A state's technical education department equips polytechnics and railway training schools by open tender. Their teachers need to show how track is inspected by machine. They ask for a railway track crack detection robot for the classroom: a small open trolley that runs by itself between two model rails. When it finds a gap in either rail it stops, sounds an alarm, shows the fault and texts its position to the teacher's phone. Then it drives on. It must also stop before an obstacle across the track.

Students must see every unit and trace every lead while it runs. Schools are far apart, so wearing parts must come from the general trade. The maker is a small workshop for electronic teaching sets. It makes no moulds or press dies, and two people assemble with hand tools.

| Need | Target or limit |
|---|---|
| Yearly volume | 100 |
| Track, as installed | thin pale strips on edge, 55 mm high, 308 mm between inner faces, on a flat floor |
| Gaps to find | full height, 6 to 10 mm wide, in either rail |
| Passing a gap | must not catch in it |
| Speed | at least 0.1 m/s, also on a nearly flat battery |
| Turning | on the spot, on bare floor |
| Clearance under the body | 10 mm |
| Obstacle | noticed 300 mm ahead |
| Running time | 3 h |
| Charging | within 4 h; must not drive while charging |
| Battery change | with a screwdriver only |
| Storage tray, inside | 330 x 320 x 120 mm |
| Mass | at most 1.6 kg |
| Surroundings | dry rooms with daylight, 10 to 40 °C |

---

## What the track and the floor ask

The rails fix the width. At 290 mm over the wheels, the trolley has 9 mm of play on each side.

The worst drive load is a turn on the spot, because the tyres must scrub sideways. I take 1.6 kg resting on two diagonal wheels, 7.85 N each, and a friction of 0.8. With axles 170 mm apart and wheel centres 270 mm apart, each loaded wheel needs 0.8 x 7.85 x 85/135 = 4.0 N. On a 35 mm radius that is 0.14 N m.

## Four driven wheels

| Choice | Option | Result |
|---|---|---|
| Drive | two driven wheels and a castor | only two rims guide it along the rails |
| | steered front axle | cannot turn on the spot |
| | **four driven wheels, sides driven apart** | four guiding rims and no steering parts; needs the 0.14 N m above |
| Finding a gap | feeler on the rail | its tip can drop into the gap it looks for |
| | lens above the rail | 9 mm of wander takes it off a thin strip |
| | **infrared, looking sideways** | always faces the 55 mm rail |
| Deck | aluminium, 2 mm | 302 g, conducts under bare solder, screens an antenna below it |
| | **phenolic laminate, 3 mm** | about 235 g, insulates, lets radio through |

Each wheel has a bought 12 V gearmotor rated at 0.15 N m and 60 rpm, with a peak of 0.45 N m. The rating just covers the turn. A loaded tyre slips at 0.8 x 7.85 x 0.035 = 0.22 N m, so a blocked trolley spins its wheels. For a jammed wheel, each motor carries a resettable fuse.

Speed is π x 0.07 m x 1 rev/s = 0.22 m/s. At 9 V it falls to about 0.16 m/s.

## Hanging the motors

The gearbox's M14 nose passes through a 2 mm steel angle and takes a nut. Two studs in the angle rise through the deck, 28 mm apart, and their nuts are tightened from above. The studs are 12 mm long, so 12 - 2 - 3 = 7 mm stand above the deck, for nuts 4.8 mm high. At 25 mm they would stand 20 mm up and could scratch a hand that lifts the trolley. One stud has a 3.1 mm hole and the other a slot 3.1 mm wide. The 0.1 mm of play over 28 mm limits toe error to 0.2°.

With 7.85 N up and 6.3 N sideways at the tyre, the moment at the studs is 7.85 x 48 + 6.3 x 56 = 730 N mm. The flange there has a section modulus of 36 x 2²/6 = 24 mm³, so the stress is 30 MPa, against a yield of 235 MPa.

The bracket's foot is the lowest point of the body, 14 mm above the floor.

## Looking at the rails

An aluminium angle across the front carries one infrared board near each end. The lenses are centred 40 and 46 mm above the floor, below the rail's top edge. Centred and straight, each lens tip is 18 mm from its rail. With the trolley as crooked as the rails allow, the distance runs from about 6 to 31 mm.

A 6 mm gap passes in 27 ms. The controller's program, which is no part of this design, must pulse the emitter at 2 kHz, so that about 54 pulses fall in the gap. Lit level less dark level cancels steady daylight. A sudden fall is a crack; a slow change is drift, which the trolley steers against.

The bar ends 5 mm inside the wheels' faces, so the rounded rims meet the rail first at any yaw that the rails allow. At 2 mm this would reverse beyond about 4.2°: near the limit, then 4.7°, the bar's square corner would lead the rim by 0.3 mm.

An ultrasonic sensor stands 92 mm above the floor at the front, clear of the rails.

## One layer of boards, plugs that are hard to mix up

The control, driver, modem and GPS boards stand 12 mm above the deck in one layer, so they can be seen. The display overlaps the control board's front edge and plugs straight into it.

- The driver board has one bridge for each side's two motors, limited to 2.7 A. Two stalled motors take 2.4 A.
- Battery voltage reaches the control board by the only six-way lead, and the modem by a different connector family. Neither plug fits a 5 V socket.
- The four-way sockets share one contact order.
- Motor sockets are blue for left and green for right. The buzzer's plug also fits them; only its pale housing sets it apart. A swap could put a motor on the buzzer's transistor, so the buzzer must get a connector of another family.
- The 5 V regulator is a switching module: at 90% efficiency it loses 0.1 W and needs no heat sink. A linear one would lose (12.6 - 5) x 0.2 = 1.5 W, which is 27 K of rise on an 18 K/W heat sink.

Motor and battery leads pass through one bushing with a 13 mm bore. The driver board's supply plug, 11 mm across its corners, goes through it.

## Battery and charging

Three 18650 cells give 11.1 V x 2.2 Ah = 24.4 Wh. At an estimated 5.9 W that lasts 4.1 h. The pack hangs in a cradle between the axles, pressed down by foam.

The rear panel carries the fuse, the switch and the charge socket. The charge socket is wired to the switch's off contact, so the robot cannot run while it charges. Four stalled motors and a modem burst draw 4 x 1.2 + 2 + 0.1 = 6.9 A. The pack gives 10 A, and the 6.3 A slow fuse rides out a short peak.

## How each piece is made

At 100 robots a year and without dies, everything starts as sheet, bar or a stock part.

| Piece | Material | Process | What it asks of the shape |
|---|---|---|---|
| Deck | phenolic laminate, 3 mm | routed and drilled | every hole square to the face, one set-up |
| Crossbar | aluminium 6063-T6 angle | sawn, drilled, anodised | stock section, square ends |
| Motor bracket (4) | steel S235, 2 mm | laser, one bend, zinc | one bend radius |
| Sonar bracket | aluminium 5052-H32, 2 mm | laser, one bend, tapped | the same radius |
| Switch panel | aluminium 5052-H32, 2 mm | laser, one bend | the same radius |
| Battery cradle | aluminium 5052-H32, 2 mm | laser, bent | a cross, so bends never meet |
| Battery pad | foam, 8 mm | cut from adhesive sheet | plain outline |
| Control, driver and infrared boards | FR4 | etched, soldered | parts on one face |

Wheels, gearmotors, modem, GPS receiver, display, ultrasonic sensor and battery are stock parts.

## Assembly and repair

1. Press nuts and standoffs into the deck. Stick on the pad, antenna and clips.
2. Screw on the wired switch panel and tie the battery socket to the deck.
3. Build each bracket, motor and wheel on the bench, lift it in from below and tighten its nuts from above.
4. Fit the buzzer, the crossbar with its sensors, and the ultrasonic sensor.
5. Mount the boards and display, then plug in the leads.
6. Fit the battery from below with two screws.

A drive comes off with two nuts and one plug, once its lead is out of the clips and the bushing. The battery socket's tie runs under the driver board, which must come off first if that socket fails.

## Check against the brief

| Target | Verdict |
|---|---|
| 100 a year | met: no moulds or dies |
| Two people, hand tools | met for screws, nuts and plugs; the studs, nuts and standoffs are pressed in, so we must settle whether a hand-lever press sets them or the suppliers do |
| Every unit and lead in view | missed below the deck, which hides the motors, the battery, the switch panel, the antenna and their leads from above, and where the display and the modem board each cover part of a lead; met for the rest. The deck must be clear polycarbonate, with the two covered leads laid round the boards and nylon-patch screws, as liquid thread lock can crack the sheet; a trial must show what the boards still hide, and whether this sheet, about a third as stiff as the laminate (2.3 against about 7 GPa), keeps the wheels upright and doesn't crack at its pressed nuts |
| Fits the track | met: 290 mm between rails 308 mm apart |
| Finds 6 to 10 mm gaps | to be tested, above all at 31 mm, where a gap fills less of the view |
| Does not catch | to be tested, as a rim can dip into a gap: diagonal rims stop the yaw at 4.8° and can dip up to 10 x tan 4.8° = 0.8 mm into a 10 mm gap, so the test must reach that angle. A bar 3 mm longer at each end could enter a gap by 0.3 mm; this one keeps its corner 3 - 0.3 = 2.7 mm behind the rim |
| 0.1 m/s | met: about 0.16 m/s at 9 V |
| Turns on the spot | met on torque: 0.14 N m against a peak of 0.45 x 0.8 = 0.36 N m at 11.1 V; the 0.15 N m rating leaves little room for a friction above the assumed 0.8, so long turns at 40 °C to be tested, as the motor fuses hold less when warm |
| 10 mm clearance | met: 14 mm |
| Obstacle at 300 mm | to be tested; low objects may lie under the beam |
| 3 h running | to be tested; 24.4 / 5.9 = 4.1 h by estimate, or 3.3 h once the pack has lost a fifth of its capacity; a linear regulator would draw 1.1 W more, which leaves 3.5 h, and under 3 h with a seventh lost |
| Charging | 2.2 Ah at 1 A takes 2.2 h plus the final taper, to be tested; driving lock-out met |
| Battery change | met: two screws and a plug |
| Tray | met: 298 x 290 x 104 mm |
| 1.6 kg | 1.4 kg by estimate, to be weighed |
| 10 to 40 °C, daylight | to be tested; the switching regulator does without a heat sink, which under a linear one would reach about 67 °C in a 40 °C room, hot enough to burn a finger |
| Alarm and text | to be tested with the controller's program, as are the stop at a gap, the fault on the display and driving on; the position needs a view of the sky, so a place near a window, which the buyer has yet to agree to |
| Spares from the trade | met for wheels, gearmotors and battery |

Two more weak spots stay open. The infrared boards are the foremost parts and have no guard; one must be added, within the 330 - 298 = 32 mm that the tray leaves. There is no stop button, only the rear switch; we must ask the buyer whether that is enough, and add a button if it isn't.

To the buyer: the model that follows doesn't show the clear deck, the two leads laid round the boards, the nylon-patch screws, the guard and the buzzer's new connector yet. All of them must be in it before we release it.

design.py (build123d, millimetres) builds the pieces and their assembly, and ends with product, the parts list, where each made piece names the folder of its shop programs. Its other words: bodies: what moves as one, the first standing still; joins: how the copies of a body hold; joints: a tree, each at 0 in the pose drawn; holds_by: the pair that keeps a setting, or hand, or load; rolls: how it runs on the floor; cables: drawn only; order: each copy with the way it comes from, and how far; show: about six seconds of the product at work; along: threaded on before the wire is fixed; in_place: wound, tied or threaded where it sits; yearly: how many are made in a year; spec: the ratings, loads, sizes and flows of such a product; drives: what moves each axis. Part 1 of 2:

FILE: design.py
"""Railway track crack detection robot: an open four-wheel trolley that runs between two model rails, toward -y."""

import math

from build123d import *


# Deck and axles
DECK_W, DECK_L, DECK_TOP = 200, 280, 60
DECK_T = 3
DECK_CORNER = 1
DECK_UNDER = DECK_TOP - DECK_T
AXLE_Y, AXLE_Z = 85, 35
WHEEL_X = 135
M3_CLEAR, M2_CLEAR, BOARD_HOLE = 3.4, 2.4, 3.2
GROMMET_AT, GROMMET_HOLE, GROMMET_BORE, GROMMET_D, GROMMET_LIP = (-19, 101), 16, 13, 18.5, 1.5  # way for the motor and battery leads and their plugs
GROMMET_GRIP = DECK_T + 0.25
DECK_NUT_HOLE, SMALL_NUT_HOLE, DECK_NUT_D, DECK_NUT_H = 4.2, 3.7, 5.6, 1.5  # M3 and M2 broaching nuts and standoffs
CLINCH_HOLE, CLINCH_D, CLINCH_H, CLINCH_SHANK = 4.2, 6.3, 1.5, 0.9  # M3 self-clinching nuts and standoffs

BAR_L, BAR_H, BAR_W = 280, 30, 12
BAR_T = 1.5
BAR_FACE = -DECK_L / 2 - BAR_T
BAR_TOP = DECK_TOP + BAR_T
BAR_SCREW_X, BAR_SCREW_IN = 81, 7

# Bent sheet pieces share one thickness and one radius
SHEET_T, BEND_R, SHEET_CORNER = 2, 2, 3

# Gearmotor, 37 mm, with a central shaft and a threaded nose
GEARBOX_X = 96  # its front face
GEARBOX_D, GEARBOX_L = 37, 20
CAN_D, CAN_L, END_CAP_L = 28, 22, 4
TAG_Y, TAG_L = 9, 5  # solder tags
NOSE_D, NOSE_L, NOSE_FLAT = 14, 14, 6.3  # M14 x 1, with a flat
SHAFT_D, SHAFT_FLAT, SHAFT_L, SHAFT_FLAT_L = 6, 2.5, 22, 15
LOCK_WASHER_T = 1
MOTOR_BACK = GEARBOX_L + CAN_L + END_CAP_L
PTC_X, PTC_D, PTC_T, PTC_PITCH, PTC_LEG = 8.5, 7.4, 3.1, 5.1, 0.5  # resettable fuse on the end cap

# Motor bracket
BRACKET_W, BRACKET_FLANGE = 42, 18
BRACKET_RISE = DECK_UNDER - AXLE_Z
BRACKET_PLAY = 0.3  # round the nose
BOLT_X, BOLT_PITCH, STUD_D, STUD_L = 87, 28, 3, 12  # two studs, clinched into its flange
STUD_HOLE, STUD_SLOT = 3.1, 4  # in the deck: a close hole places each bracket and a slot squares it

# Wheel: the stock 70 x 20 robot wheel that is sold with these gearmotors
TYRE_D, TYRE_W, TREAD_DEPTH, TREAD_RIBS, TREAD_GAP = 2 * AXLE_Z, 18, 2, 24, 3.5
RIM_D, RIM_W, RIM_T, RIM_EDGE, WEB_T = 60, 20, 2, 1, 2.4
BOSS_D, BOSS_L = 13, 17
CAP_BOSS_D, CAP_BOSS_L, CAP_BOSS_BORE, STOP_HOLE, STOP_T = 12, 5, 8.5, 4, 1.6  # on the outer face
HUB_RIBS, HUB_RIB_T, HUB_RIB_H = 6, 1.4, 4  # on the outer face
HUB_PLAY, HUB_LEAD = 0.04, 0.5  # at the bore's floor, and its lead-in
DRAFT, SEAT_DRAFT = 1, 0.5
WHEEL_SCREW_X, WHEEL_SCREW_SEAT = 121.5, 5.5
SHAFT_END = GEARBOX_X + NOSE_L + SHAFT_L
HUB_FLOOR = SHAFT_END + 0.3 - WHEEL_X  # room to line up the screw

# Boards stand on one length of standoff
PCB_T, PCB_CORNER, STANDOFF_L = 1.6, 1, 12
BOARD_Z = DECK_TOP + STANDOFF_L
BOARD_TOP = BOARD_Z + PCB_T
PIN_PITCH, PIN_HOLE, PIN_SIDE, PIN_TAIL = 2.54, 1, 0.64, 3


def corners(w, h):
    return [(sx * w / 2, sy * h / 2) for sy in (-1, 1) for sx in (-1, 1)]


CONTROL_AT, CONTROL_SIZE, CONTROL_HOLES = (-26, -19), (86, 66), corners(78, 58)
DRIVER_AT, DRIVER_SIZE, DRIVER_HOLES = (-19, 65), (50, 46), corners(42, 38)
MODEM_AT, MODEM_SIZE, MODEM_HOLES = (41, 73), (60, 80), corners(53, 73)
GPS_AT, GPS_SIZE, GPS_HOLES = (40, -16), (42, 42), [(-17.5, -17.5), (-17.5, 17.5), (17.5, 17.5)]
BOARDS = {"Control board": (CONTROL_AT, CONTROL_HOLES), "Driver board": (DRIVER_AT, DRIVER_HOLES), "Modem board": (MODEM_AT, MODEM_HOLES), "GPS board": (GPS_AT, GPS_HOLES)}
STANDOFFS = [(at[0] + x, at[1] + y) for at, holes in BOARDS.values() for x, y in holes]

# Rows of plated holes on the bought boards, 2.54 mm pitch, as x, y of the middle. Each takes a keyed socket in place of bare pins, with contact 1 at its -x end
MODEM_PINS, MODEM_ROW = 11, (-11, 17)  # the last three are RXD, GND and TXD
GPS_ROW = (2, 16.5)  # from -x: VCC, RX, TX, GND
SONAR_ROW = (0, 8.5)  # below the cans, from -x: VCC, TRIG, ECHO, GND

# Keyed JST XH connectors, 2.5 mm pitch
XH_PITCH, XH_END, XH_FRONT, XH_BACK, XH_H, XH_WALL, XH_FLOOR, XH_PLUG_H = 2.5, 2.45, 3.4, 2.35, 7, 0.8, 1.8, 7.5
XH_ANGLED_REACH = 9.2
GRIP = 0.03  # a plug is this much tight in its socket
XH_WAYS = {"2 way": 2, "2 way blue": 2, "2 way green": 2, "3 way": 3, "4 way": 4, "6 way": 6}
MOTOR_SOCKET_Y, MOTOR_SOCKET_PITCH = 18.5, 8.6
MOTOR_SOCKETS = {"rear left": "2 way blue", "front left": "2 way blue", "front right": "2 way green", "rear right": "2 way green"}
SOCKETS = {  # board, x, y, angle, kind
    "control link": ("Control board", -21, 28.5, 0, "6 way"),
    "left sensor": ("Control board", -38, 12, 90, "4 way"),
    "control modem": ("Control board", 38, 19, 90, "3 way"),
    "buzzer": ("Control board", 38, 9, 90, "2 way"),
    "control GPS": ("Control board", 38, -2.2, 90, "4 way"),
    "right sensor": ("Control board", 38, -15.8, 90, "4 way"),
    "sonar": ("Control board", 29.5, -4, 90, "4 way"),
    "driver link": ("Driver board", 2, -18.5, 0, "6 way"),
    **{f"{wheel} motor": ("Driver board", (k - 1.5) * MOTOR_SOCKET_PITCH, MOTOR_SOCKET_Y, 0, kind) for k, (wheel, kind) in enumerate(MOTOR_SOCKETS.items())},
    "modem serial": ("Modem board", MODEM_ROW[0] + (MODEM_PINS - 3) * PIN_PITCH / 2, MODEM_ROW[1], 0, "3 way"),
    "GPS serial": ("GPS board", *GPS_ROW, 0, "4 way"),
    "sonar module": ("Sonar board", *SONAR_ROW, 0, "4 way"),
}

# On the control board: the 5 V switching regulator, with the three pins of a 7805
REGULATOR_AT, REGULATOR_SIZE, REGULATOR_ROW = (23, 19.1), (11.6, 8.5, 10.4), 2  # its pins stand 2 mm inside its front face

INLET_AT, INLET_PIN, INLET_HOLE = (21, 7.5, -90), 1.6, 1.8
OUTLET_AT = (19, -9, 90)
VH_PITCH, VH_L, VH_FRONT, VH_BACK, VH_WAFER, VH_PIN, VH_HOLE = 3.96, 7.9, 4.8, 2, 3.2, 1.14, 1.7
VH_LOCK, VH_PIN_H, VH_PLUG_H = (5.5, 1.7, 9.4), 10.9, 13.5

# Display, 16 x 2
LCD_AT = (-8, -63)
LCD_W, LCD_H, LCD_HOLES, LCD_HOLE = 80, 36, corners(75, 31), 2.5
LCD_BEZEL, LCD_VIEW, LCD_FRONT, LCD_SKIN = (71.3, 24.3), (64.5, 16), 7.6, 0.5
LCD_EDGE, LCD_BEAD, LCD_BEAD_Y = 0.8, (66, 1.2, 0.25), 10  # the bezel's rounded edges, and a pressed bead on each side of its window
LCD_TAB, LCD_TAB_PITCH, LCD_TAB_TWIST = (4, 1.2), 28, 35  # six tabs of the bezel, twisted behind the board
LCD_TABS = [(k * LCD_TAB_PITCH, side * (LCD_BEZEL[1] - LCD_SKIN) / 2) for side in (-1, 1) for k in (-1, 0, 1)]
LCD_LAMP = (3.5, 16, 3)  # the light guide's end, right of the bezel
LCD_PINS, LCD_PIN_1 = 16, (-32, 15.5)
LCD_POST_L, LCD_SOCKET_H = 25, 8.5
LCD_Z = DECK_TOP + LCD_POST_L
LCD_ROW = (LCD_PIN_1[0] + (LCD_PINS - 1) * PIN_PITCH / 2, LCD_PIN_1[1])
LCD_SOCKET_AT = tuple(a + b - c for a, b, c in zip(LCD_AT, LCD_ROW, CONTROL_AT))
LCD_POSTS = [(LCD_AT[0] + x, LCD_AT[1] + y) for x, y in LCD_HOLES[:2]]

# Modem and GPS
SERIAL_X, MODEM_JACK_X, MODEM_JACK_Z, COAX_AT, COAX_H = -8, 17, 6.5, (25, 19), 2.5
BARREL_D, BARREL_L, BARREL_GRIP, BARREL_BOOT = 5.5, 8.8, 9, 15  # angled 5.5 x 2.1 plug, behind the power socket
PATCH_AT, PATCH_SIDE, PATCH_H = (7.5, -7.5), 25, 4
ANTENNA_AT, ANTENNA_SIZE = (90, 5), (15, 40, 0.8)  # stuck under the deck

# Buzzer
BUZZER_AT, BUZZER_D, BUZZER_H = (76, 22), 22, 13
BUZZER_EARS, BUZZER_EAR_T = 29, 1.5
BUZZER_SCREWS = [(BUZZER_AT[0], BUZZER_AT[1] + side * BUZZER_EARS / 2) for side in (-1, 1)]

# Ultrasonic sensor, HC-SR04, and its bracket
SONAR_Z, SONAR_BACK = 92, -129  # the board's solder side
SPACER_D, SPACER_BORE, SPACER_L, SPACER_EDGE = 4, 2.2, 3, 0.2  # nylon spacers hold that side off the bracket
SONAR_FACE = SONAR_BACK + SPACER_L  # the bracket's front face
SONAR_W, SONAR_H, SONAR_HOLES = 45, 20, corners(40, 16)
SONAR_CAN_D, SONAR_CAN_L, SONAR_CAN_PITCH, SONAR_MESH_D = 16, 12, 26, 13
SONAR_MESH_T, SONAR_MESH_PITCH, SONAR_MESH_WIRE = 0.6, 1.2, 0.3
SONAR_LEG_D, SONAR_LEG_PITCH, SONAR_LEG_TAIL = 0.8, 10, 1.5  # two legs of each can, soldered behind the board
SONAR_BRACKET_W, SONAR_BRACKET_TOP, SONAR_WINDOW_W, SONAR_WINDOW_BELOW = 47, 11.5, 35, 20  # behind the sensor
SONAR_FOOT, SONAR_SCREW_X, SONAR_SCREW_IN, SONAR_THREAD = 18, 15, 11, 2

# Infrared boards, which look sideways at the rails
IR_X, IR_Z, IR_SIZE = 111, 43, (44, 18)
IR_POST_L, IR_HOLES = 10, [(-6.5, 0), (8, 0)]  # two standoffs keep each board's aim
IR_GAP = IR_POST_L - BAR_T
IR_SOCKET_X, IR_LAMP_X, IR_LAMP_Y = XH_ANGLED_REACH - IR_SIZE[0] / 2, 13.8, 3.4
LAMP_D, LAMP_L, LAMP_FLANGE, LAMP_RISE, LAMP_REACH, LAMP_HOLE = 5, 8.6, 5.8, 3.3, 2.5, 0.9
HOLDER_BACK, HOLDER_L = 1.2, 7

# Battery, its cradle and the switch panel, all under the deck
PACK_W, PACK_L, PACK_H = 56, 68, 19  # three 18650 cells
PAD_W, PAD_L, PAD_T, PAD_SQUEEZED = 16, 56, 8, 5.5
CRADLE_ARM, CRADLE_PLAY, CRADLE_TAB, CRADLE_FOOT, CRADLE_SCREW_X = 24, 0.5, 12, 16, 40
CRADLE_H = PAD_SQUEEZED + PACK_H + SHEET_T
CRADLE_Z = DECK_UNDER - CRADLE_H
XT_AT, XT_W, XT_H, XT_PITCH, XT_WALL, XT_NOSE, XT_BODY, XT_CUP, XT_CUP_D = (-3, 70), 10.2, 5.2, 5, 0.7, 5.5, 4.5, 2.5, 2.6  # XT30 connector
TIE_W, TIE_T, TIE_HEAD, TIE_HOLE_PITCH = 3.6, 1.2, (6.4, 6.2, 4.6), 12.2  # straps the XT30 socket to the deck, below the driver board
TIE_AT = (XT_AT[0], XT_AT[1] + (XT_NOSE + XT_BODY) / 2)
PANEL_X, PANEL_FACE, PANEL_Z, PANEL_W, PANEL_BELOW = 35, 133, 39, 76, 13
PANEL_FLANGE, PANEL_SCREW_X, PANEL_SCREW_IN = 17, 15, 10
FUSE_X, FUSE_D, FUSE_BACK, SWITCH_X, PANEL_PLAY = 25, 12, 28, 0, 0.3
FUSE_TAG_Y, FUSE_TAG_BACK = 5.3, 16
CHARGE_X, CHARGE_NECK, CHARGE_FLATS, CHARGE_L, CHARGE_FLANGE, CHARGE_FLANGE_H = -FUSE_X, 12, 11, 14, 13.8, 2  # charge socket, M12 x 1
CHARGE_MOUTH, CHARGE_DEEP, CHARGE_PIN = 6.3, 10, 2.45  # for a 5.5 x 2.5 barrel plug, centre plus
CHARGE_NUT, CHARGE_NUT_H, CHARGE_TAG, CHARGE_TAG_PITCH = 14, 4.3, (2.2, 0.4, 4.5), 4
ROCKER_L, ROCKER_W, ROCKER_RIM, ROCKER_CUT, ROCKER_DEPTH, ROCKER_TILT, ROCKER_TABS, ROCKER_TAB_L = 21, 15, 2, (19.2, 13), 12.5, 10, (-7, 0, 7), 7.5
FRONT_CLIP, REAR_CLIP, CLIP_W, CLIP_DROP = (54, 35), (24, 72), 6, 4.5  # for the motors' leads
CLIPS = [(x, y, 0) for x, y in corners(2 * FRONT_CLIP[0], 2 * FRONT_CLIP[1])] + [(side * REAR_CLIP[0], REAR_CLIP[1], 90) for side in (-1, 1)]

WHEELS = {"front left": (-1, -AXLE_Y), "front right": (1, -AXLE_Y), "rear left": (-1, AXLE_Y), "rear right": (1, AXLE_Y)}
BOLTS = [(side * BOLT_X, y + way * BOLT_PITCH / 2) for side, y in WHEELS.values() for way in (-1, 1)]
BAR_SCREWS = [(side * BAR_SCREW_X, BAR_FACE + BAR_SCREW_IN) for side in (-1, 1)]
SONAR_SCREWS = [(side * SONAR_SCREW_X, SONAR_FACE + SHEET_T + SONAR_SCREW_IN) for side in (-1, 1)]
CRADLE_SCREWS = [(side * CRADLE_SCREW_X, 0) for side in (-1, 1)]
PANEL_SCREWS = [(PANEL_X + side * PANEL_SCREW_X, PANEL_FACE - SHEET_T - PANEL_SCREW_IN) for side in (-1, 1)]
TIE_HOLES = [(TIE_AT[0] + side * TIE_HOLE_PITCH / 2, TIE_AT[1]) for side in (-1, 1)]
STUD_HOLES, STUD_SLOTS = BOLTS[::2], BOLTS[1::2]
DECK_NUT_HOLES = BAR_SCREWS + SONAR_SCREWS + CRADLE_SCREWS + STANDOFFS
BAR_TOP_HOLES = [(side * BAR_SCREW_X, 0, BAR_SCREW_IN) for side in (-1, 1)]
BAR_FACE_HOLES = [(side * (IR_X + x), BAR_TOP - IR_Z, 0) for side in (-1, 1) for x, _ in IR_HOLES]

UP = Align.CENTER, Align.CENTER, Align.MIN
DOWN = Align.CENTER, Align.CENTER, Align.MAX


def row(count, pitch, x=0, y=0, angle=0):
    """The pins of a row about its middle, pin 1 first."""
    along = math.cos(math.radians(angle)), math.sin(math.radians(angle))
    steps = [(k - (count - 1) / 2) * pitch for k in range(count)]
    return [(x + step * along[0], y + step * along[1]) for step in steps]


def sonar_legs():
    return [leg for can in row(2, SONAR_CAN_PITCH) for leg in row(2, SONAR_LEG_PITCH, *can)]


def socket_pins(board):
    return [pin for on, x, y, angle, kind in SOCKETS.values() if on == board for pin in row(XH_WAYS[kind], XH_PITCH, x, y, angle)]


# ---------------------------------------------------------------- made pieces

def make_deck():
    with BuildPart() as deck:
        with BuildSketch():
            RectangleRounded(DECK_W, DECK_L, DECK_CORNER)
        extrude(amount=-DECK_T)
        with Locations(*STUD_HOLES):
            Hole(STUD_HOLE / 2)
        with BuildSketch():
            with Locations(*STUD_SLOTS):
                SlotOverall(STUD_SLOT, STUD_HOLE, rotation=90)
        extrude(amount=-DECK_T, mode=Mode.SUBTRACT)
        with Locations(*PANEL_SCREWS):
            Hole(M3_CLEAR / 2)
        with Locations(*LCD_POSTS):
            Hole(M2_CLEAR / 2)
        with Locations(*DECK_NUT_HOLES, *TIE_HOLES):
            Hole(DECK_NUT_HOLE / 2)
        with Locations(*BUZZER_SCREWS):
            Hole(SMALL_NUT_HOLE / 2)
        with Locations(GROMMET_AT):
            Hole(GROMMET_HOLE / 2)
    return deck.part


def make_crossbar():
    """Its outer corner lies on the x axis, the front leg along y and the top leg along z."""
    with BuildPart() as bar:
        with BuildSketch(Plane.YZ):
            Rectangle(BAR_H, BAR_T, align=Align.MIN)
            Rectangle(BAR_T, BAR_W, align=Align.MIN)
        extrude(amount=BAR_L / 2, both=True)
        with Locations(*[Location(at, (90, 0, 0)) for at in BAR_TOP_HOLES]):
            Hole(M3_CLEAR / 2, 2 * BAR_T)
        with Locations(*[Location(at, (180, 0, 0)) for at in BAR_FACE_HOLES]):
            Hole(CLINCH_HOLE / 2, 2 * BAR_T)
    return bar.part


def angle_section(below, rise, flange):
    """A plate on z = 0 from y = -below to rise, where a flange folds back to z = -flange."""
    with BuildSketch(Plane.YZ) as section:
        Polygon((-below, 0), (rise - SHEET_T, 0), (rise - SHEET_T, -flange), (rise, -flange), (rise, SHEET_T), (-below, SHEET_T), align=None)
        fillet(section.vertices().sort_by_distance((rise - SHEET_T, 0, 0))[0], BEND_R)
        fillet(section.vertices().sort_by_distance((rise, SHEET_T, 0))[0], BEND_R + SHEET_T)
    return section.sketch


def make_motor_bracket():
    with BuildPart() as bracket:
        extrude(angle_section(BRACKET_W / 2, BRACKET_RISE, BRACKET_FLANGE), amount=BRACKET_W / 2, both=True)
        fillet(bracket.edges().filter_by(Axis.Y).group_by(Axis.Z)[0], SHEET_CORNER)
        with BuildSketch():  # round foot
            Rectangle(BRACKET_W, BRACKET_W / 2, align=(Align.CENTER, Align.MAX))
            Circle(BRACKET_W / 2, mode=Mode.SUBTRACT)
        extrude(amount=SHEET_T, mode=Mode.SUBTRACT)
        with BuildSketch():  # the flat keeps the gearbox from turning
            Circle((NOSE_D + BRACKET_PLAY) / 2)
            with Locations((0, NOSE_FLAT + BRACKET_PLAY / 2)):
                Rectangle(NOSE_D, NOSE_D, align=(Align.CENTER, Align.MIN), mode=Mode.SUBTRACT)
        extrude(amount=SHEET_T, mode=Mode.SUBTRACT)
        with Locations(*[Location((way * BOLT_PITCH / 2, BRACKET_RISE, BOLT_X - GEARBOX_X), (-90, 0, 0)) for way in (-1, 1)]):
            Hole(STUD_D / 2, 2 * SHEET_T)
    return bracket.part


def make_sonar_bracket():
    """The sensor's middle is the origin, and y points down to the deck."""
    rise = SONAR_Z - DECK_TOP
    with BuildPart() as bracket:
        extrude(angle_section(SONAR_BRACKET_TOP, rise, SONAR_FOOT), amount=SONAR_BRACKET_W / 2, both=True)
        fillet(bracket.edges().filter_by(Axis.Y).group_by(Axis.Z)[0], SHEET_CORNER)
        with BuildSketch():  # two posts carry the board's spacers; its socket and plug stand free between them
            RectangleRounded(SONAR_WINDOW_W, 2 * SONAR_WINDOW_BELOW, SHEET_CORNER)
        extrude(amount=SHEET_T, mode=Mode.SUBTRACT)
        fillet(bracket.edges().filter_by(Axis.Z).group_by(Axis.Y)[0], SHEET_T)
        with Locations(*SONAR_HOLES):
            Hole(SONAR_THREAD / 2, 2 * SHEET_T)  # tapped M2
        with Locations(*[Location((side * SONAR_SCREW_X, rise, -SONAR_SCREW_IN), (-90, 0, 0)) for side in (-1, 1)]):
            Hole(M3_CLEAR / 2, 2 * SHEET_T)
    return bracket.part


def make_switch_panel():
    rise = DECK_UNDER - PANEL_Z
    with BuildPart() as panel:
        extrude(angle_section(PANEL_BELOW, rise, PANEL_FLANGE), amount=PANEL_W / 2, both=True)
        fillet(panel.edges().filter_by(Axis.Y).group_by(Axis.Z)[0], SHEET_CORNER)
        fillet(panel.edges().filter_by(Axis.Z).group_by(Axis.Y)[0], SHEET_CORNER)
        with BuildSketch():
            with Locations((CHARGE_X, 0)):  # two flats keep the charge socket from turning
                Circle((CHARGE_NECK + PANEL_PLAY) / 2)
                Rectangle(2 * CHARGE_NECK, CHARGE_FLATS + PANEL_PLAY, mode=Mode.INTERSECT)
            with Locations((SWITCH_X, 0)):
                Rectangle(*ROCKER_CUT)  # standard cut-out of a 21 x 15 rocker switch
            with Locations((FUSE_X, 0)):
                Circle((FUSE_D + PANEL_PLAY) / 2)
        extrude(amount=SHEET_T, mode=Mode.SUBTRACT)
        with Locations(*[Location((side * PANEL_SCREW_X, rise, -PANEL_SCREW_IN), (-90, 0, 0)) for side in (-1, 1)]):
            Hole(CLINCH_HOLE / 2, 2 * SHEET_T)
    return panel.part


def make_battery_cradle():
    wall, end = PACK_W / 2 + CRADLE_PLAY, PACK_L / 2 + CRADLE_PLAY
    toe = wall + SHEET_T + CRADLE_FOOT
    with BuildPart() as cradle:
        with BuildSketch(Plane.XZ) as hat:
            Polygon((0, 0), (wall + SHEET_T, 0), (wall + SHEET_T, CRADLE_H - SHEET_T), (toe, CRADLE_H - SHEET_T), (toe, CRADLE_H), (wall, CRADLE_H), (wall, SHEET_T), (0, SHEET_T), align=None)
            for inner, outer in (((wall, SHEET_T), (wall + SHEET_T, 0)), ((wall + SHEET_T, CRADLE_H - SHEET_T), (wall, CRADLE_H))):
                fillet(hat.vertices().sort_by_distance(inner)[0], BEND_R)
                fillet(hat.vertices().sort_by_distance(outer)[0], BEND_R + SHEET_T)
            mirror(about=Plane.YZ)
        extrude(amount=CRADLE_ARM / 2, both=True)
        with BuildSketch(Plane.YZ) as tabs:
            Polygon((0, 0), (end + SHEET_T, 0), (end + SHEET_T, CRADLE_TAB), (end, CRADLE_TAB), (end, SHEET_T), (0, SHEET_T), align=None)
            fillet(tabs.vertices().sort_by_distance((end, SHEET_T))[0], BEND_R)
            fillet(tabs.vertices().sort_by_distance((end + SHEET_T, 0))[0], BEND_R + SHEET_T)
            mirror(about=Plane.YZ)
        extrude(amount=CRADLE_ARM / 2, both=True)
        toes = cradle.edges().filter_by(Axis.Z).group_by(Axis.X)
        fillet(toes[0] + toes[-1], SHEET_CORNER)
        fillet(cradle.edges().filter_by(Axis.Y).filter_by_position(Axis.Z, CRADLE_TAB - 0.1, CRADLE_TAB + 0.1), SHEET_CORNER)
        with Locations(*CRADLE_SCREWS):
            Hole(M3_CLEAR / 2)
    return cradle.part


def make_battery_pad():
    with BuildPart() as pad:
        with BuildSketch():
            RectangleRounded(PAD_W, PAD_L, SHEET_CORNER)
        extrude(amount=PAD_T)
    return pad.part


def bare_board(size, holes, hole_d, pins=()):
    """A board's outline with its screw holes, and the holes of the parts that are drawn, as (diameter, places)."""
    with BuildSketch() as outline:
        RectangleRounded(*size, PCB_CORNER)
        for d, places in ((hole_d, holes), *pins):
            with Locations(*places):
                Circle(d / 2, mode=Mode.SUBTRACT)
    return outline.sketch


def make_control_board():
    pins = socket_pins("Control board") + row(LCD_PINS, PIN_PITCH, *LCD_SOCKET_AT)
    regulator = row(3, PIN_PITCH, *REGULATOR_AT)
    with BuildPart() as board:
        extrude(bare_board(CONTROL_SIZE, CONTROL_HOLES, BOARD_HOLE, [(PIN_HOLE, pins + regulator)]), amount=PCB_T)
    return board.part


def make_driver_board():
    pins = [(PIN_HOLE, socket_pins("Driver board")), (INLET_HOLE, row(2, XT_PITCH, *INLET_AT)), (VH_HOLE, row(2, VH_PITCH, *OUTLET_AT))]
    with BuildPart() as board:
        extrude(bare_board(DRIVER_SIZE, DRIVER_HOLES, BOARD_HOLE, pins), amount=PCB_T)
    return board.part


def make_infrared_board():
    lamps = [pin for side in (-1, 1) for pin in row(2, PIN_PITCH, IR_LAMP_X, side * IR_LAMP_Y, 90)]
    with BuildPart() as board:
        extrude(bare_board(IR_SIZE, IR_HOLES, BOARD_HOLE, [(PIN_HOLE, row(4, XH_PITCH, IR_SOCKET_X, 0, 90)), (LAMP_HOLE, lamps)]), amount=PCB_T)
    return board.part


# ---------------------------------------------------------------- bought: drive

def make_gearbox():
    with BuildPart() as box:
        Cylinder(GEARBOX_D / 2, GEARBOX_L, align=DOWN)
        fillet(box.edges().filter_by(GeomType.CIRCLE), 1)
        with BuildSketch(Plane.XY.offset(3 - GEARBOX_L)):  # seam of the gear plate
            Circle(GEARBOX_D / 2)
            Circle(GEARBOX_D / 2 - 0.4, mode=Mode.SUBTRACT)
        extrude(amount=0.4, mode=Mode.SUBTRACT)
        with Locations((0, 0, -GEARBOX_L)):
            with PolarLocations((GEARBOX_D + CAN_D) / 4, 3, 90):
                Cylinder(1.5, 1.2, align=DOWN)  # heads of its three screws
        Cylinder(NOSE_D / 2, NOSE_L, align=UP)
        chamfer(box.edges().filter_by(GeomType.CIRCLE).sort_by(Axis.Z)[-1], 0.6)
        with Locations((0, NOSE_FLAT, 0)):
            Box(NOSE_D, NOSE_D, NOSE_L, align=(Align.CENTER, Align.MIN, Align.MIN), mode=Mode.SUBTRACT)
        with Locations((0, 0, NOSE_L)):
            Cylinder(SHAFT_D / 2 + 0.03, NOSE_L + GEARBOX_L / 4, align=DOWN, mode=Mode.SUBTRACT)
    return box.part


def make_motor_can():
    with BuildPart() as can:
        with Locations((0, 0, -GEARBOX_L)):
            Cylinder(CAN_D / 2, CAN_L, align=DOWN)
    return can.part


def make_motor_end_cap():  # carries the brushes
    with BuildPart() as cap:
        with Locations((0, 0, -MOTOR_BACK)):
            Cylinder(CAN_D / 2 - 0.5, END_CAP_L, align=UP)
            fillet(cap.edges().sort_by(Axis.Z)[0], 1)
            Cylinder(4, 2, align=DOWN)
    return cap.part


def make_motor_terminals():
    with BuildPart() as tags:
        with Locations((0, TAG_Y, -MOTOR_BACK), (0, -TAG_Y, -MOTOR_BACK)):
            Box(2.8, 0.5, TAG_L, align=DOWN)
    return tags.part


def make_motor_shaft():
    with BuildPart() as shaft:
        with Locations((0, 0, NOSE_L + SHAFT_L)):
            Cylinder(SHAFT_D / 2, SHAFT_L + NOSE_L + GEARBOX_L / 4 - 0.1, align=DOWN)
        chamfer(shaft.edges().sort_by(Axis.Z)[-1], 0.5)
        with Locations((0, SHAFT_FLAT, NOSE_L + SHAFT_L)):
            Box(SHAFT_D, SHAFT_D, SHAFT_FLAT_L, align=(Align.CENTER, Align.MIN, Align.MAX), mode=Mode.SUBTRACT)
        with Locations(Location((0, 0, WHEEL_SCREW_X - GEARBOX_X), (90, 0, 0))):
            Hole(1.5)  # M3 across
    return shaft.part


def make_motor_capacitor():  # between the tags, against brush noise
    with BuildPart() as capacitor:
        Cylinder(2.5, 2)
        fillet(capacitor.edges().filter_by(GeomType.CIRCLE), 0.6)
        Box(0.6, 2 * TAG_Y - 0.5, 0.6)
    return capacitor.part


def make_stall_fuse():
    """A radial PTC disc that lies on the end cap: one leg goes to the upper tag, and the other stands up to take the lead."""
    with BuildPart() as fuse:
        with Locations((PTC_X, 0)):
            Cylinder(PTC_D / 2, PTC_T, align=DOWN)
        fillet(fuse.edges().filter_by(GeomType.CIRCLE), 0.8)
        with Locations(*[(x, y, -PTC_T / 2) for x, y in row(2, PTC_PITCH, PTC_X)]):
            Box(PTC_LEG, TAG_Y + 1.5 * PTC_LEG, PTC_LEG, align=(Align.CENTER, Align.MIN, Align.CENTER))
        with Locations((0, TAG_Y + PTC_LEG, -PTC_T / 2)):
            Box(PTC_X - PTC_PITCH / 2, PTC_LEG, PTC_LEG, align=(Align.MIN, Align.CENTER, Align.CENTER))
            with Locations((PTC_X + PTC_PITCH / 2, 0)):
                Box(PTC_LEG, PTC_LEG, TAG_L - PTC_T / 2, align=DOWN)
    return fuse.part


def make_wheel_hub():
    """Its middle plane is z = 0, and the boss points to -z."""
    lean, r, half, web = math.tan(math.radians(DRAFT)), RIM_D / 2, RIM_W / 2, WEB_T / 2
    slant, floor, seat = math.tan(math.radians(SEAT_DRAFT)), HUB_FLOOR, BOSS_L + WHEEL_SCREW_X - WHEEL_X
    rim = [(r - RIM_T, web), (r - RIM_T + lean * half, half), (r, half)]
    cap = [(STOP_HOLE / 2, floor), (STOP_HOLE / 2 + lean * STOP_T, floor + STOP_T), (CAP_BOSS_BORE / 2, floor + STOP_T), (CAP_BOSS_BORE / 2 + lean * CAP_BOSS_L, CAP_BOSS_L),
           (CAP_BOSS_D / 2, CAP_BOSS_L), (CAP_BOSS_D / 2 + lean * CAP_BOSS_L, web)]
    with BuildPart() as hub:
        with BuildSketch(Plane.XZ) as section:
            Polygon(*cap, *rim, *[(x, -z) for x, z in reversed(rim)], (BOSS_D / 2 + lean * BOSS_L, -web), (BOSS_D / 2, -BOSS_L), (0, -BOSS_L), (0, floor), align=None)
            fillet(section.vertices().filter_by(lambda v: abs(abs(v.Y) - web) < 0.01) + section.vertices().sort_by_distance(cap[2])[:1], WEB_T / 4)
            fillet(section.vertices().group_by(Axis.X)[-1], RIM_EDGE)
        revolve(axis=Axis.Z)
        with BuildSketch():
            with PolarLocations((CAP_BOSS_D / 2 + r - RIM_T) / 2, HUB_RIBS, 180 / HUB_RIBS):
                Rectangle(r - CAP_BOSS_D / 2, HUB_RIB_T)
        extrude(amount=HUB_RIB_H, taper=DRAFT)
        fillet(hub.edges(Select.NEW), HUB_RIB_T / 4)
        for z in (floor, -BOSS_L):  # seat for the 6 mm D shaft
            room = HUB_PLAY / 2 + (floor - z) * slant
            with BuildSketch(Plane.XY.offset(z)):
                Circle(SHAFT_D / 2 + room)
                with Locations((0, SHAFT_FLAT + room)):
                    Rectangle(SHAFT_D, SHAFT_D, align=(Align.CENTER, Align.MIN), mode=Mode.SUBTRACT)
        loft(ruled=True, mode=Mode.SUBTRACT)
        chamfer(hub.faces().sort_by(Axis.Z)[0].inner_wires()[0].edges(), HUB_LEAD)
        with BuildSketch(Plane.YZ) as flat:  # flat under the screw's head
            Polygon((WHEEL_SCREW_SEAT - slant * seat, -BOSS_L), (BOSS_D, -BOSS_L), (BOSS_D, -web), (WHEEL_SCREW_SEAT + slant * (BOSS_L - web - seat), -web), align=None)
            fillet(flat.vertices().sort_by_distance((WHEEL_SCREW_SEAT, -web))[0], WEB_T / 4)
        extrude(amount=BOSS_D / 2, both=True, mode=Mode.SUBTRACT)
        with Locations(Location((0, WHEEL_SCREW_SEAT, WHEEL_SCREW_X - WHEEL_X), (-90, 0, 0))):
            Hole(M3_CLEAR / 2, WHEEL_SCREW_SEAT - 1)
    return hub.part


def make_tyre():
    with BuildPart() as tyre:
        with BuildSketch():
            Circle(TYRE_D / 2)
            with PolarLocations(TYRE_D / 2, TREAD_RIBS, 180 / TREAD_RIBS):
                RectangleRounded(2 * TREAD_DEPTH, TREAD_GAP, 0.5, mode=Mode.SUBTRACT)
            Circle(RIM_D / 2, mode=Mode.SUBTRACT)
        extrude(amount=TYRE_W / 2, both=True)
    return tyre.part


# ---------------------------------------------------------------- bought: connectors and board parts

def xh_length(ways):
    return (ways - 1) * XH_PITCH + 2 * XH_END


def xh_plug_section(ways, grip=0):
    """The plug seen from its wires, with the two key ribs."""
    with BuildSketch() as section:
        with Locations((0, (XH_BACK - XH_FRONT) / 2)):
            Rectangle(xh_length(ways) - 2 * XH_WALL + grip, XH_FRONT + XH_BACK - 2 * XH_WALL + grip)
        with Locations(*row(2, (ways - 1) * XH_PITCH, 0, XH_BACK - XH_WALL / 2)):
            Rectangle(1, XH_WALL)
    return section.sketch


def xh_socket(ways):
    with BuildPart() as socket:
        with Locations((0, (XH_BACK - XH_FRONT) / 2)):
            Box(xh_length(ways), XH_FRONT + XH_BACK, XH_H, align=UP)
        extrude(xh_plug_section(ways), amount=XH_H, mode=Mode.SUBTRACT)
        extrude(xh_plug_section(ways), amount=XH_FLOOR)
        with Locations(*row(ways, XH_PITCH)):
            Box(PIN_SIDE, PIN_SIDE, PIN_TAIL, align=DOWN)
    return socket.part


def xh_plug(ways):
    with BuildPart() as plug:
        extrude(xh_plug_section(ways, GRIP), amount=XH_PLUG_H)
        with Locations((0, (XH_BACK - XH_FRONT) / 2, XH_PLUG_H)):
            Box(xh_length(ways), XH_FRONT + XH_BACK - 2 * XH_WALL, 1, align=DOWN)  # rim to pull it by
    return plug.part


def make_angled_socket():
    """Four ways; the plug comes from -y."""
    with BuildPart() as socket:
        with Locations(Location((0, XH_H - XH_ANGLED_REACH, XH_FRONT), (90, 0, 0))):
            with Locations((0, (XH_BACK - XH_FRONT) / 2)):
                Box(xh_length(4), XH_FRONT + XH_BACK, XH_H, align=UP)
        mouth = Plane.XZ.offset(XH_ANGLED_REACH).shift_origin((0, -XH_ANGLED_REACH, XH_FRONT))
        extrude(mouth * xh_plug_section(4), amount=XH_FLOOR - XH_H, mode=Mode.SUBTRACT)
        with Locations(*row(4, XH_PITCH)):
            with Locations((0, 0, XH_FRONT)):
                Box(PIN_SIDE, PIN_SIDE, XH_FRONT + PIN_TAIL, align=DOWN)
                Box(PIN_SIDE, XH_ANGLED_REACH - XH_H, PIN_SIDE, align=(Align.CENTER, Align.MAX, Align.MAX))
    return socket.part


def make_outlet_socket():
    """JST VH, two ways: the wall behind the pins keys the plug."""
    with BuildPart() as socket:
        with Locations((0, VH_BACK)):
            Box(VH_L, VH_FRONT + VH_BACK, VH_WAFER, align=(Align.CENTER, Align.MAX, Align.MIN))
            Box(*VH_LOCK, align=(Align.CENTER, Align.MIN, Align.MIN))
        with Locations(*[(x, y, -PIN_TAIL) for x, y in row(2, VH_PITCH)]):
            Box(VH_PIN, VH_PIN, PIN_TAIL + VH_PIN_H, align=UP)
    return socket.part


def make_outlet_plug():  # its latch is left off
    with BuildPart() as plug:
        with Locations((0, VH_BACK - 0.1)):
            Box(VH_L, VH_FRONT + VH_BACK - 0.1, VH_PLUG_H, align=(Align.CENTER, Align.MAX, Align.MIN))
        with Locations(*row(2, VH_PITCH)):
            Box(VH_PIN - GRIP, VH_PIN - GRIP, VH_PIN_H - VH_WAFER + 1, align=UP, mode=Mode.SUBTRACT)
    return plug.part


def make_regulator():
    """Its middle pin is the origin."""
    with BuildPart() as regulator:
        with Locations((0, -REGULATOR_ROW)):
            Box(*REGULATOR_SIZE, align=(Align.CENTER, Align.MIN, Align.MIN))
        with Locations(*row(3, PIN_PITCH)):
            Box(0.7, 0.3, PIN_TAIL, align=DOWN)
    return regulator.part


def make_infrared_lamp():
    """A 5 mm emitter or photodiode that points along +x, on bent leads."""
    with BuildPart() as lamp:
        with Locations(Location((LAMP_REACH, 0, LAMP_RISE), (0, 90, 0))):
            Cylinder(LAMP_FLANGE / 2, 1, align=UP)
            Cylinder(LAMP_D / 2, LAMP_L - LAMP_D / 2, align=UP)
            with Locations((0, 0, LAMP_L - LAMP_D / 2)):
                Sphere(LAMP_D / 2, arc_size1=0, align=UP)
        with Locations(*[(x, y, LAMP_RISE + 0.25) for x, y in row(2, PIN_PITCH, angle=90)]):
            Box(0.5, 0.5, LAMP_RISE + PIN_TAIL, align=DOWN)
            Box(LAMP_REACH, 0.5, 0.5, align=(Align.MIN, Align.CENTER, Align.MAX))
    return lamp.part


def make_lamp_holder():
    with BuildPart() as holder:
        with BuildSketch(Plane.YZ.offset(HOLDER_BACK)):
            with Locations((0, LAMP_RISE)):
                RectangleRounded(2 * LAMP_RISE, 2 * LAMP_RISE, 1)
                Circle((LAMP_D - GRIP) / 2, mode=Mode.SUBTRACT)
        extrude(amount=HOLDER_L)
        with Locations(Location((HOLDER_BACK, 0, LAMP_RISE), (0, 90, 0))):
            Cylinder(LAMP_FLANGE / 2 + 0.05, LAMP_REACH + 1 - HOLDER_BACK, align=UP, mode=Mode.SUBTRACT)
    return holder.part


# ---------------------------------------------------------------- bought: display

def make_display_board():
    with BuildPart() as board:
        extrude(bare_board((LCD_W, LCD_H), LCD_HOLES, LCD_HOLE, [(PIN_HOLE, row(LCD_PINS, PIN_PITCH, *LCD_ROW))]), amount=PCB_T)
        with BuildSketch():
            with Locations(*LCD_TABS):
                SlotCenterToCenter(LCD_TAB[0], 2 * LCD_SKIN)
        extrude(amount=PCB_T, mode=Mode.SUBTRACT)
    return board.part


def make_display_bezel():
    with BuildPart() as bezel:
        Box(*LCD_BEZEL, LCD_FRONT, align=UP)
        fillet(bezel.edges().group_by(Axis.Z)[-1], LCD_EDGE)
        Box(*[size - 2 * LCD_SKIN for size in LCD_BEZEL], LCD_FRONT - LCD_SKIN, align=UP, mode=Mode.SUBTRACT)
        with BuildSketch():
            RectangleRounded(*LCD_VIEW, LCD_EDGE)
        extrude(amount=LCD_FRONT, mode=Mode.SUBTRACT)
        with BuildSketch(Plane.XY.offset(LCD_FRONT)):
            with Locations((0, -LCD_BEAD_Y), (0, LCD_BEAD_Y)):
                SlotOverall(*LCD_BEAD[:2])
        extrude(amount=-LCD_BEAD[2], mode=Mode.SUBTRACT)
        with Locations(*LCD_TABS):
            Box(LCD_TAB[0], LCD_SKIN, PCB_T, align=DOWN)
            with Locations((0, 0, -PCB_T)):
                Box(LCD_TAB[0], LCD_SKIN, LCD_TAB[1], rotation=(0, 0, LCD_TAB_TWIST), align=DOWN)
    return bezel.part


def make_display_screen():
    glass = LCD_FRONT - 1.5 * LCD_SKIN
    with BuildPart() as screen:
        Box(*[size - 2 * LCD_SKIN for size in LCD_BEZEL], glass, align=UP)
        with Locations((0, 0, glass)):
            with GridLocations(3.55, 5.95, 16, 2):
                Box(2.95, 5.55, 0.2)  # fields of dots
    return screen.part


def make_display_backlight():
    reach, wide, high = LCD_LAMP
    with BuildPart() as backlight:
        with BuildSketch():
            with Locations((LCD_BEZEL[0] / 2, 0)):
                Polygon((0, -wide / 2), (reach, reach - wide / 2), (reach, wide / 2 - reach), (0, wide / 2), align=None)
        extrude(amount=high)
    return backlight.part


def make_display_chips():
    with BuildPart() as chips:
        with Locations((-LCD_W / 5, -2), (LCD_W / 5, -2)):
            Cylinder(8, 2, align=DOWN)
        fillet(chips.edges().group_by(Axis.Z)[0], 1.5)
    return chips.part


def make_display_header():
    with BuildPart() as header:
        Box(LCD_PINS * PIN_PITCH, PIN_PITCH, PIN_PITCH, align=DOWN)
        with Locations(*[(x, y, PIN_TAIL) for x, y in row(LCD_PINS, PIN_PITCH)]):
            Box(PIN_SIDE, PIN_SIDE, PIN_TAIL + PIN_PITCH + 6, align=DOWN)
    return header.part


def make_display_socket():
    with BuildPart() as socket:
        Box(LCD_PINS * PIN_PITCH, PIN_PITCH, LCD_SOCKET_H, align=UP)
        with Locations(*row(LCD_PINS, PIN_PITCH)):
            Box(0.6, 0.3, PIN_TAIL, align=DOWN)
            with Locations((0, 0, LCD_SOCKET_H)):
                Box(PIN_SIDE - GRIP, PIN_SIDE - GRIP, 6.5, align=DOWN, mode=Mode.SUBTRACT)
    return socket.part


# ---------------------------------------------------------------- bought: modem, GPS, buzzer, sonar

def make_modem_board():
    with BuildPart() as board:
        extrude(bare_board(MODEM_SIZE, MODEM_HOLES, BOARD_HOLE, [(PIN_HOLE, row(MODEM_PINS, PIN_PITCH, *MODEM_ROW))]), amount=PCB_T)
    return board.part


def make_modem_radio():
    with BuildPart() as radio:
        with Locations((-9, -14)):
            Box(36, 17, 3.5, align=UP)
        chamfer(radio.edges().group_by(Axis.Z)[-1], 0.4)
    return radio.part


def make_modem_card_holder():
    with BuildPart() as holder:
        with Locations((-9, -31)):
            Box(26, 11, 2.2, align=UP)
        with Locations((-3, -31, 2.2)):
            Box(6, 7, 0.4, align=DOWN, mode=Mode.SUBTRACT)  # thumb window in the lid
    return holder.part


def make_modem_sockets():
    """The black bodies of the 9-pin serial socket and the 5.5 x 2.1 power socket, and the chips."""
    rear = MODEM_SIZE[1] / 2
    with BuildPart() as bodies:
        with Locations((SERIAL_X, rear)):
            Box(30, 12.5, 12.5, align=(Align.CENTER, Align.MAX, Align.MIN))
        with Locations((MODEM_JACK_X, rear)):
            Box(9, 14, 11, align=(Align.CENTER, Align.MAX, Align.MIN))
        with Locations(Location((MODEM_JACK_X, rear, MODEM_JACK_Z), (90, 0, 0))):
            Cylinder(3.1, 9, align=UP, mode=Mode.SUBTRACT)
            Cylinder(1, 9, align=UP)
        with Locations((-6, 9)):
            Box(10, 4, 1.6, align=UP)  # line driver
        with Locations((20, -9)):
            Box(10, 9, 4.4, align=UP)  # 4 V regulator
    return bodies.part


def make_modem_metalwork():
    """The serial socket's shell and posts, and the tinned rings of the free holes in the row."""
    with BuildPart() as metal:
        with BuildSketch(Plane((SERIAL_X, MODEM_SIZE[1] / 2, 6.25), x_dir=(-1, 0, 0), z_dir=(0, 1, 0))) as shell:
            Polygon((-7.4, -4), (7.4, -4), (8.8, 4), (-8.8, 4), align=None)
            fillet(shell.vertices(), 2)
            with Locations(*row(2, 25)):
                RegularPolygon(2.4, 6)
        extrude(amount=5)
        with BuildSketch():
            with Locations(*row(MODEM_PINS, PIN_PITCH, *MODEM_ROW)[:-4]):
                Circle(1)
                Circle(PIN_HOLE / 2, mode=Mode.SUBTRACT)
        extrude(amount=0.2)
    return metal.part


def make_modem_antenna_socket():  # U.FL
    with BuildPart() as socket:
        Box(3, 3, 0.4, align=UP)
        Cylinder(1, COAX_H, align=UP)
    return socket.part


def make_modem_capacitor():  # 1000 uF, for the transmit bursts
    with BuildPart() as capacitor:
        with Locations((22, 7)):
            Cylinder(5, 12.5, align=UP)
        fillet(capacitor.edges().sort_by(Axis.Z)[-1], 0.8)
    return capacitor.part


def make_barrel_plug():
    """Its shoulder is z = 0, and the lead leaves along +x."""
    with BuildPart() as plug:
        Cylinder(BARREL_GRIP / 2, BARREL_GRIP, align=UP)
        fillet(plug.edges().sort_by(Axis.Z)[-1], 1)
        with Locations(Location((0, 0, BARREL_GRIP / 2), (0, 90, 0))):
            Cone(3.2, 2.4, BARREL_BOOT, align=UP)
        Cylinder(BARREL_D / 2, BARREL_L, align=DOWN)
        Cylinder(1 - GRIP / 2, BARREL_L, align=DOWN, mode=Mode.SUBTRACT)  # its sprung fork grips the socket's pin
    return plug.part


def make_antenna():
    with BuildPart() as antenna:
        Box(*ANTENNA_SIZE, align=DOWN)
        with Locations((0, ANTENNA_SIZE[1] / 2 - 3)):
            Box(3, 4, 3, align=DOWN)  # feed point
    return antenna.part


def make_gps_board():
    with BuildPart() as board:
        extrude(bare_board(GPS_SIZE, GPS_HOLES, BOARD_HOLE, [(PIN_HOLE, row(4, PIN_PITCH, *GPS_ROW))]), amount=PCB_T)
    return board.part


def make_gps_patch():
    with BuildPart() as patch:
        with BuildSketch():
            RectangleRounded(PATCH_SIDE, PATCH_SIDE, 2)
        extrude(amount=PATCH_H)
        Box(0.8 * PATCH_SIDE, 0.8 * PATCH_SIDE, PATCH_H + 0.1, align=UP)  # electrode
        with Locations((0, 2)):
            Cylinder(1.2, PATCH_H + 0.7, align=UP)  # feed pin
    return patch.part


def make_gps_receiver():
    with BuildPart() as receiver:
        with Locations((-13, 0)):
            Box(12, 16, 2.4, align=UP)
        chamfer(receiver.edges().group_by(Axis.Z)[-1], 0.3)
    return receiver.part


def make_buzzer():
    with BuildPart() as buzzer:
        Cylinder(BUZZER_D / 2, BUZZER_H, align=UP)
        fillet(buzzer.edges().sort_by(Axis.Z)[-1], 1)
        with BuildSketch():
            SlotCenterToCenter(BUZZER_EARS, 6, rotation=90)
            with Locations(*row(2, BUZZER_EARS, angle=90)):
                Circle(M2_CLEAR / 2, mode=Mode.SUBTRACT)
        extrude(amount=BUZZER_EAR_T)
        with Locations((0, 0, BUZZER_H)):
            Hole(2, 3)  # sound port
    return buzzer.part


def make_sonar_board():
    with BuildPart() as board:
        extrude(bare_board((SONAR_W, SONAR_H), SONAR_HOLES, 2.2, [(PIN_HOLE, row(4, PIN_PITCH, SONAR_ROW[0], -SONAR_ROW[1]) + sonar_legs())]), amount=PCB_T)
    return board.part


def make_sonar_cans():
    with BuildPart() as cans:
        with Locations(*row(2, SONAR_CAN_PITCH)):
            Cylinder(SONAR_CAN_D / 2, SONAR_CAN_L, align=UP)
        fillet(cans.edges().group_by(Axis.Z)[-1], 0.6)
        with Locations(*[(x, y, SONAR_CAN_L) for x, y in row(2, SONAR_CAN_PITCH)]):
            Cylinder(SONAR_MESH_D / 2, 1, align=DOWN, mode=Mode.SUBTRACT)
        with BuildSketch():  # crystal
            with Locations((0, 7)):
                SlotOverall(10, 4)
        extrude(amount=3.5)
        with Locations(*sonar_legs()):
            Cylinder(SONAR_LEG_D / 2, PCB_T + SONAR_LEG_TAIL, align=DOWN)
    return cans.part


def make_sonar_mesh():
    steps = [x for x, _ in row(int(SONAR_MESH_D / SONAR_MESH_PITCH), SONAR_MESH_PITCH)]
    openings = [(x, y) for x in steps for y in steps if math.hypot(x, y) < (SONAR_MESH_D - SONAR_MESH_PITCH) / 2 - SONAR_MESH_WIRE]
    with BuildPart() as mesh:
        with BuildSketch(Plane.XY.offset(SONAR_CAN_L - 1)):
            with Locations(*row(2, SONAR_CAN_PITCH)):
                Circle(SONAR_MESH_D / 2)
        extrude(amount=SONAR_MESH_T)
        with BuildSketch(Plane.XY.offset(SONAR_CAN_L - 1 + SONAR_MESH_T)):
            with Locations(*row(2, SONAR_CAN_PITCH)):
                with Locations(*openings):
                    Rectangle(SONAR_MESH_PITCH - SONAR_MESH_WIRE, SONAR_MESH_PITCH - SONAR_MESH_WIRE)
        extrude(amount=-SONAR_MESH_WIRE, mode=Mode.SUBTRACT)
    return mesh.part

def make_sonar_chips():  # on the board's back
    with BuildPart() as chips:
        with Locations(*row(3, 12, 0, 1)):
            Box(4, 9, 1.6, align=DOWN)
    return chips.part


# ---------------------------------------------------------------- bought: supply

def make_battery():
    with BuildPart() as pack:
        with BuildSketch(Plane.XZ):
            with Locations((0, PACK_H / 2)):
                SlotOverall(PACK_W, PACK_H)
        extrude(amount=PACK_L / 2, both=True)
        ends = pack.faces().filter_by(Axis.Y)
        fillet(ends.edges(), 2)
    return pack.part


def xt_section(inset):
    """Keyed by two cut corners."""
    with BuildSketch() as section:
        Rectangle(XT_W - 2 * inset, XT_H - 2 * inset)
        chamfer(section.vertices().group_by(Axis.X)[-1], 1)
    return section.sketch


def xt_socket(tail_d, tail_l):
    """With solder cups for wires, or pins for a board."""
    with BuildPart() as socket:
        extrude(xt_section(0), amount=-XT_NOSE - XT_BODY)
        extrude(xt_section(XT_WALL), amount=-XT_NOSE, mode=Mode.SUBTRACT)
        with Locations(*[(x, y, -XT_NOSE - XT_BODY) for x, y in row(2, XT_PITCH)]):
            Cylinder(tail_d / 2, tail_l, align=DOWN)
    return socket.part


def xt_plug():
    with BuildPart() as plug:
        extrude(xt_section(0), amount=XT_BODY)
        extrude(xt_section(XT_WALL - GRIP / 2), amount=-XT_NOSE)
        with Locations(*[(x, y, XT_BODY) for x, y in row(2, XT_PITCH)]):
            Cylinder(XT_CUP_D / 2, XT_CUP, align=UP)
    return plug.part


def make_switch_housing():
    with BuildPart() as housing:
        Box(ROCKER_L, ROCKER_W, ROCKER_RIM, align=UP)
        fillet(housing.edges().filter_by(Axis.Z), 1)
        chamfer(housing.faces().sort_by(Axis.Z)[-1].edges(), 0.5)
        Box(ROCKER_CUT[0] - 0.3, ROCKER_CUT[1] - 0.3, ROCKER_DEPTH, align=DOWN)
        with BuildSketch(Plane.XZ):  # snap wedges
            end = ROCKER_CUT[0] / 2 - 0.2
            Polygon((end, -SHEET_T + 0.2), (end, -8), (end + 0.75, -SHEET_T - 0.8), align=None)
            mirror(about=Plane.YZ)
        extrude(amount=3, both=True)
        with Locations((0, 0, -4.6)):  # well for the rocker
            Box(ROCKER_CUT[0] - 2.3, ROCKER_CUT[1] - 1.7, ROCKER_L, align=UP, mode=Mode.SUBTRACT)
        with Locations(Location((0, 0, ROCKER_RIM / 2), (90, 0, 0))):
            Cylinder(0.65, ROCKER_CUT[1] - 0.8, mode=Mode.SUBTRACT)
        with Locations(*[(x, 0, -ROCKER_DEPTH) for x in ROCKER_TABS]):
            Box(0.8, 4.8, ROCKER_TAB_L, align=DOWN)
    return housing.part


def make_switch_rocker():
    r, slope, top = ROCKER_CUT[0] / 2 - 1.3, math.tan(math.radians(ROCKER_TILT)), ROCKER_RIM / 2 + 0.3
    with BuildPart() as rocker:
        with BuildSketch(Plane.XZ):
            Circle(r)
            Polygon((0, top), (-r, top + r * slope), (-r, -2), (r, -2), (r, top + r * slope), align=None, mode=Mode.INTERSECT)
        extrude(amount=ROCKER_CUT[1] / 2 - 1, both=True)
        Cylinder(0.6, ROCKER_CUT[1] - 0.9, rotation=(90, 0, 0))
    return rocker.part


def make_fuse_holder():  # for a 5 x 20 fuse
    with BuildPart() as holder:
        Cylinder(7.5, 2, align=UP)
        Cylinder(6, 7, align=UP)  # screw cap
        chamfer(holder.edges().sort_by(Axis.Z)[-1], 0.8)
        Cylinder(FUSE_D / 2, 9, align=DOWN)
        Cylinder(4.5, FUSE_BACK - 5, align=DOWN)
        Box(0.6, 3, FUSE_BACK, align=DOWN)  # end tag
        with Locations((0, -FUSE_TAG_Y, 0)):
            Box(3, 0.6, FUSE_TAG_BACK, align=DOWN)  # side tag
    return holder.part


def make_charge_socket():  # its plastic body keeps both poles off the panel
    with BuildPart() as body:
        Cylinder(CHARGE_NECK / 2, CHARGE_L, align=DOWN)
        Box(CHARGE_NECK, CHARGE_FLATS, CHARGE_L, align=DOWN, mode=Mode.INTERSECT)
        Cylinder(CHARGE_FLANGE / 2, CHARGE_FLANGE_H, align=UP)
        chamfer(body.edges().group_by(Axis.Z)[-1], 0.5)
        with Locations((0, 0, CHARGE_FLANGE_H)):
            Cylinder(CHARGE_MOUTH / 2, CHARGE_DEEP, align=DOWN, mode=Mode.SUBTRACT)
    return body.part


def make_charge_contacts():
    """The centre pin, and from -y the tags of the sleeve, the pin and the spare break contact."""
    with BuildPart() as contacts:
        with Locations((0, 0, CHARGE_FLANGE_H - CHARGE_DEEP)):
            Cylinder(CHARGE_PIN / 2, CHARGE_DEEP - 1, align=UP)
        fillet(contacts.edges().group_by(Axis.Z)[-1], 0.7)
        with Locations(*[(x, y, -CHARGE_L) for x, y in row(3, CHARGE_TAG_PITCH, angle=90)]):
            Box(*CHARGE_TAG, align=DOWN)
    return contacts.part


def make_cable_tie():  # its ratchet is left off
    """Drawn tight round the deck and the XT30 socket; the deck's underside is z = 0."""
    with BuildPart() as tie:
        with BuildSketch(Plane.XZ):
            with Locations((0, (DECK_T - XT_H) / 2)):
                RectangleRounded(XT_W + 2 * TIE_T, DECK_T + XT_H + 2 * TIE_T, TIE_T)
                Rectangle(XT_W - GRIP, DECK_T + XT_H - GRIP, mode=Mode.SUBTRACT)
        extrude(amount=TIE_W / 2, both=True)
        with BuildSketch(Plane.XY.offset(-XT_H)):  # head, with the tail cut flush
            with Locations((-(XT_W + TIE_T) / 2, 0)):
                RectangleRounded(*TIE_HEAD[:2], TIE_T)
        extrude(amount=-TIE_HEAD[2])
    return tie.part


def make_grommet():
    """A snap bushing: four slit arms with barbs catch under the deck."""
    bore, skin, end = GROMMET_BORE / 2, GROMMET_HOLE / 2 - 0.05, -DECK_T - 2
    with BuildPart() as grommet:
        with BuildSketch(Plane.XZ) as section:
            Polygon((bore, end), (skin - 0.2, end), (skin + 0.45, -GROMMET_GRIP), (skin, -GROMMET_GRIP), (skin, 0), (GROMMET_D / 2, 0), (GROMMET_D / 2, GROMMET_LIP), (bore, GROMMET_LIP), align=None)
            fillet(section.vertices().group_by(Axis.Y)[-1], 0.8)
        revolve(axis=Axis.Z)
        with PolarLocations(bore, 4):
            Box(4, 2, -end, align=DOWN, mode=Mode.SUBTRACT)
    return grommet.part


def make_cable_clip():  # self-adhesive
    with BuildPart() as clip:
        Box(12, 12, 1.5, align=DOWN)
        with BuildSketch(Plane.XZ):
            with Locations((0, -CLIP_DROP)):
                RectangleRounded(10, 8, 2)
                RectangleRounded(8, 6, 1, mode=Mode.SUBTRACT)
                with Locations((4.5, 2)):
                    Rectangle(2, 1, mode=Mode.SUBTRACT)  # the wires snap in here
        extrude(amount=CLIP_W / 2, both=True)
    return clip.part


# ---------------------------------------------------------------- bought: fasteners

def pan_screw(d, length):
    """ISO 7045."""
    head, high = {2: (4, 1.6), 3: (5.6, 2.4)}[d]
    with BuildPart() as screw:
        Cylinder(head / 2, high, align=UP)
        fillet(screw.edges().sort_by(Axis.Z)[-1], high / 2)
        Cylinder(d / 2, length, align=DOWN)
        chamfer(screw.edges().sort_by(Axis.Z)[0], 0.12 * d)
        with Locations((0, 0, high)):
            Box(d, d / 4, 0.55 * high, align=DOWN, mode=Mode.SUBTRACT)
            Box(d / 4, d, 0.55 * high, align=DOWN, mode=Mode.SUBTRACT)
    return screw.part


def hex_nut(d, flats, high, collar=0, flange=0):
    """ISO 4035; with a collar and a flange, the nylon-insert nut that needs no washer."""
    with BuildPart() as nut:
        Cylinder(flats / math.sqrt(3), high, align=UP)
        chamfer(nut.edges().filter_by(GeomType.CIRCLE), 0.06 * flats)
        with BuildSketch():
            RegularPolygon(flats / 2, 6, major_radius=False)
        extrude(amount=high, mode=Mode.INTERSECT)
        if collar:
            Cylinder(0.47 * flats, high + collar, align=UP)
            fillet(nut.edges().sort_by(Axis.Z)[-1], 0.3)
        if flange:
            Cylinder(flange / 2, high / 4, align=UP)
        Hole(d / 2)
    return nut.part


def broaching_nut(d, hole, high):
    """A tall one is a standoff."""
    with BuildPart() as nut:
        Cylinder(DECK_NUT_D / 2, high, align=UP)
        Cylinder(hole / 2 + 0.04, DECK_NUT_H, align=DOWN)
        chamfer(nut.edges().sort_by(Axis.Z)[0], 0.2)
        Hole(d / 2)
    return nut.part


def make_clinch_nut():
    with BuildPart() as nut:
        Cylinder(CLINCH_D / 2, CLINCH_H, align=UP)
        Cylinder(CLINCH_HOLE / 2, CLINCH_SHANK, align=DOWN)
        Hole(1.5)
    return nut.part
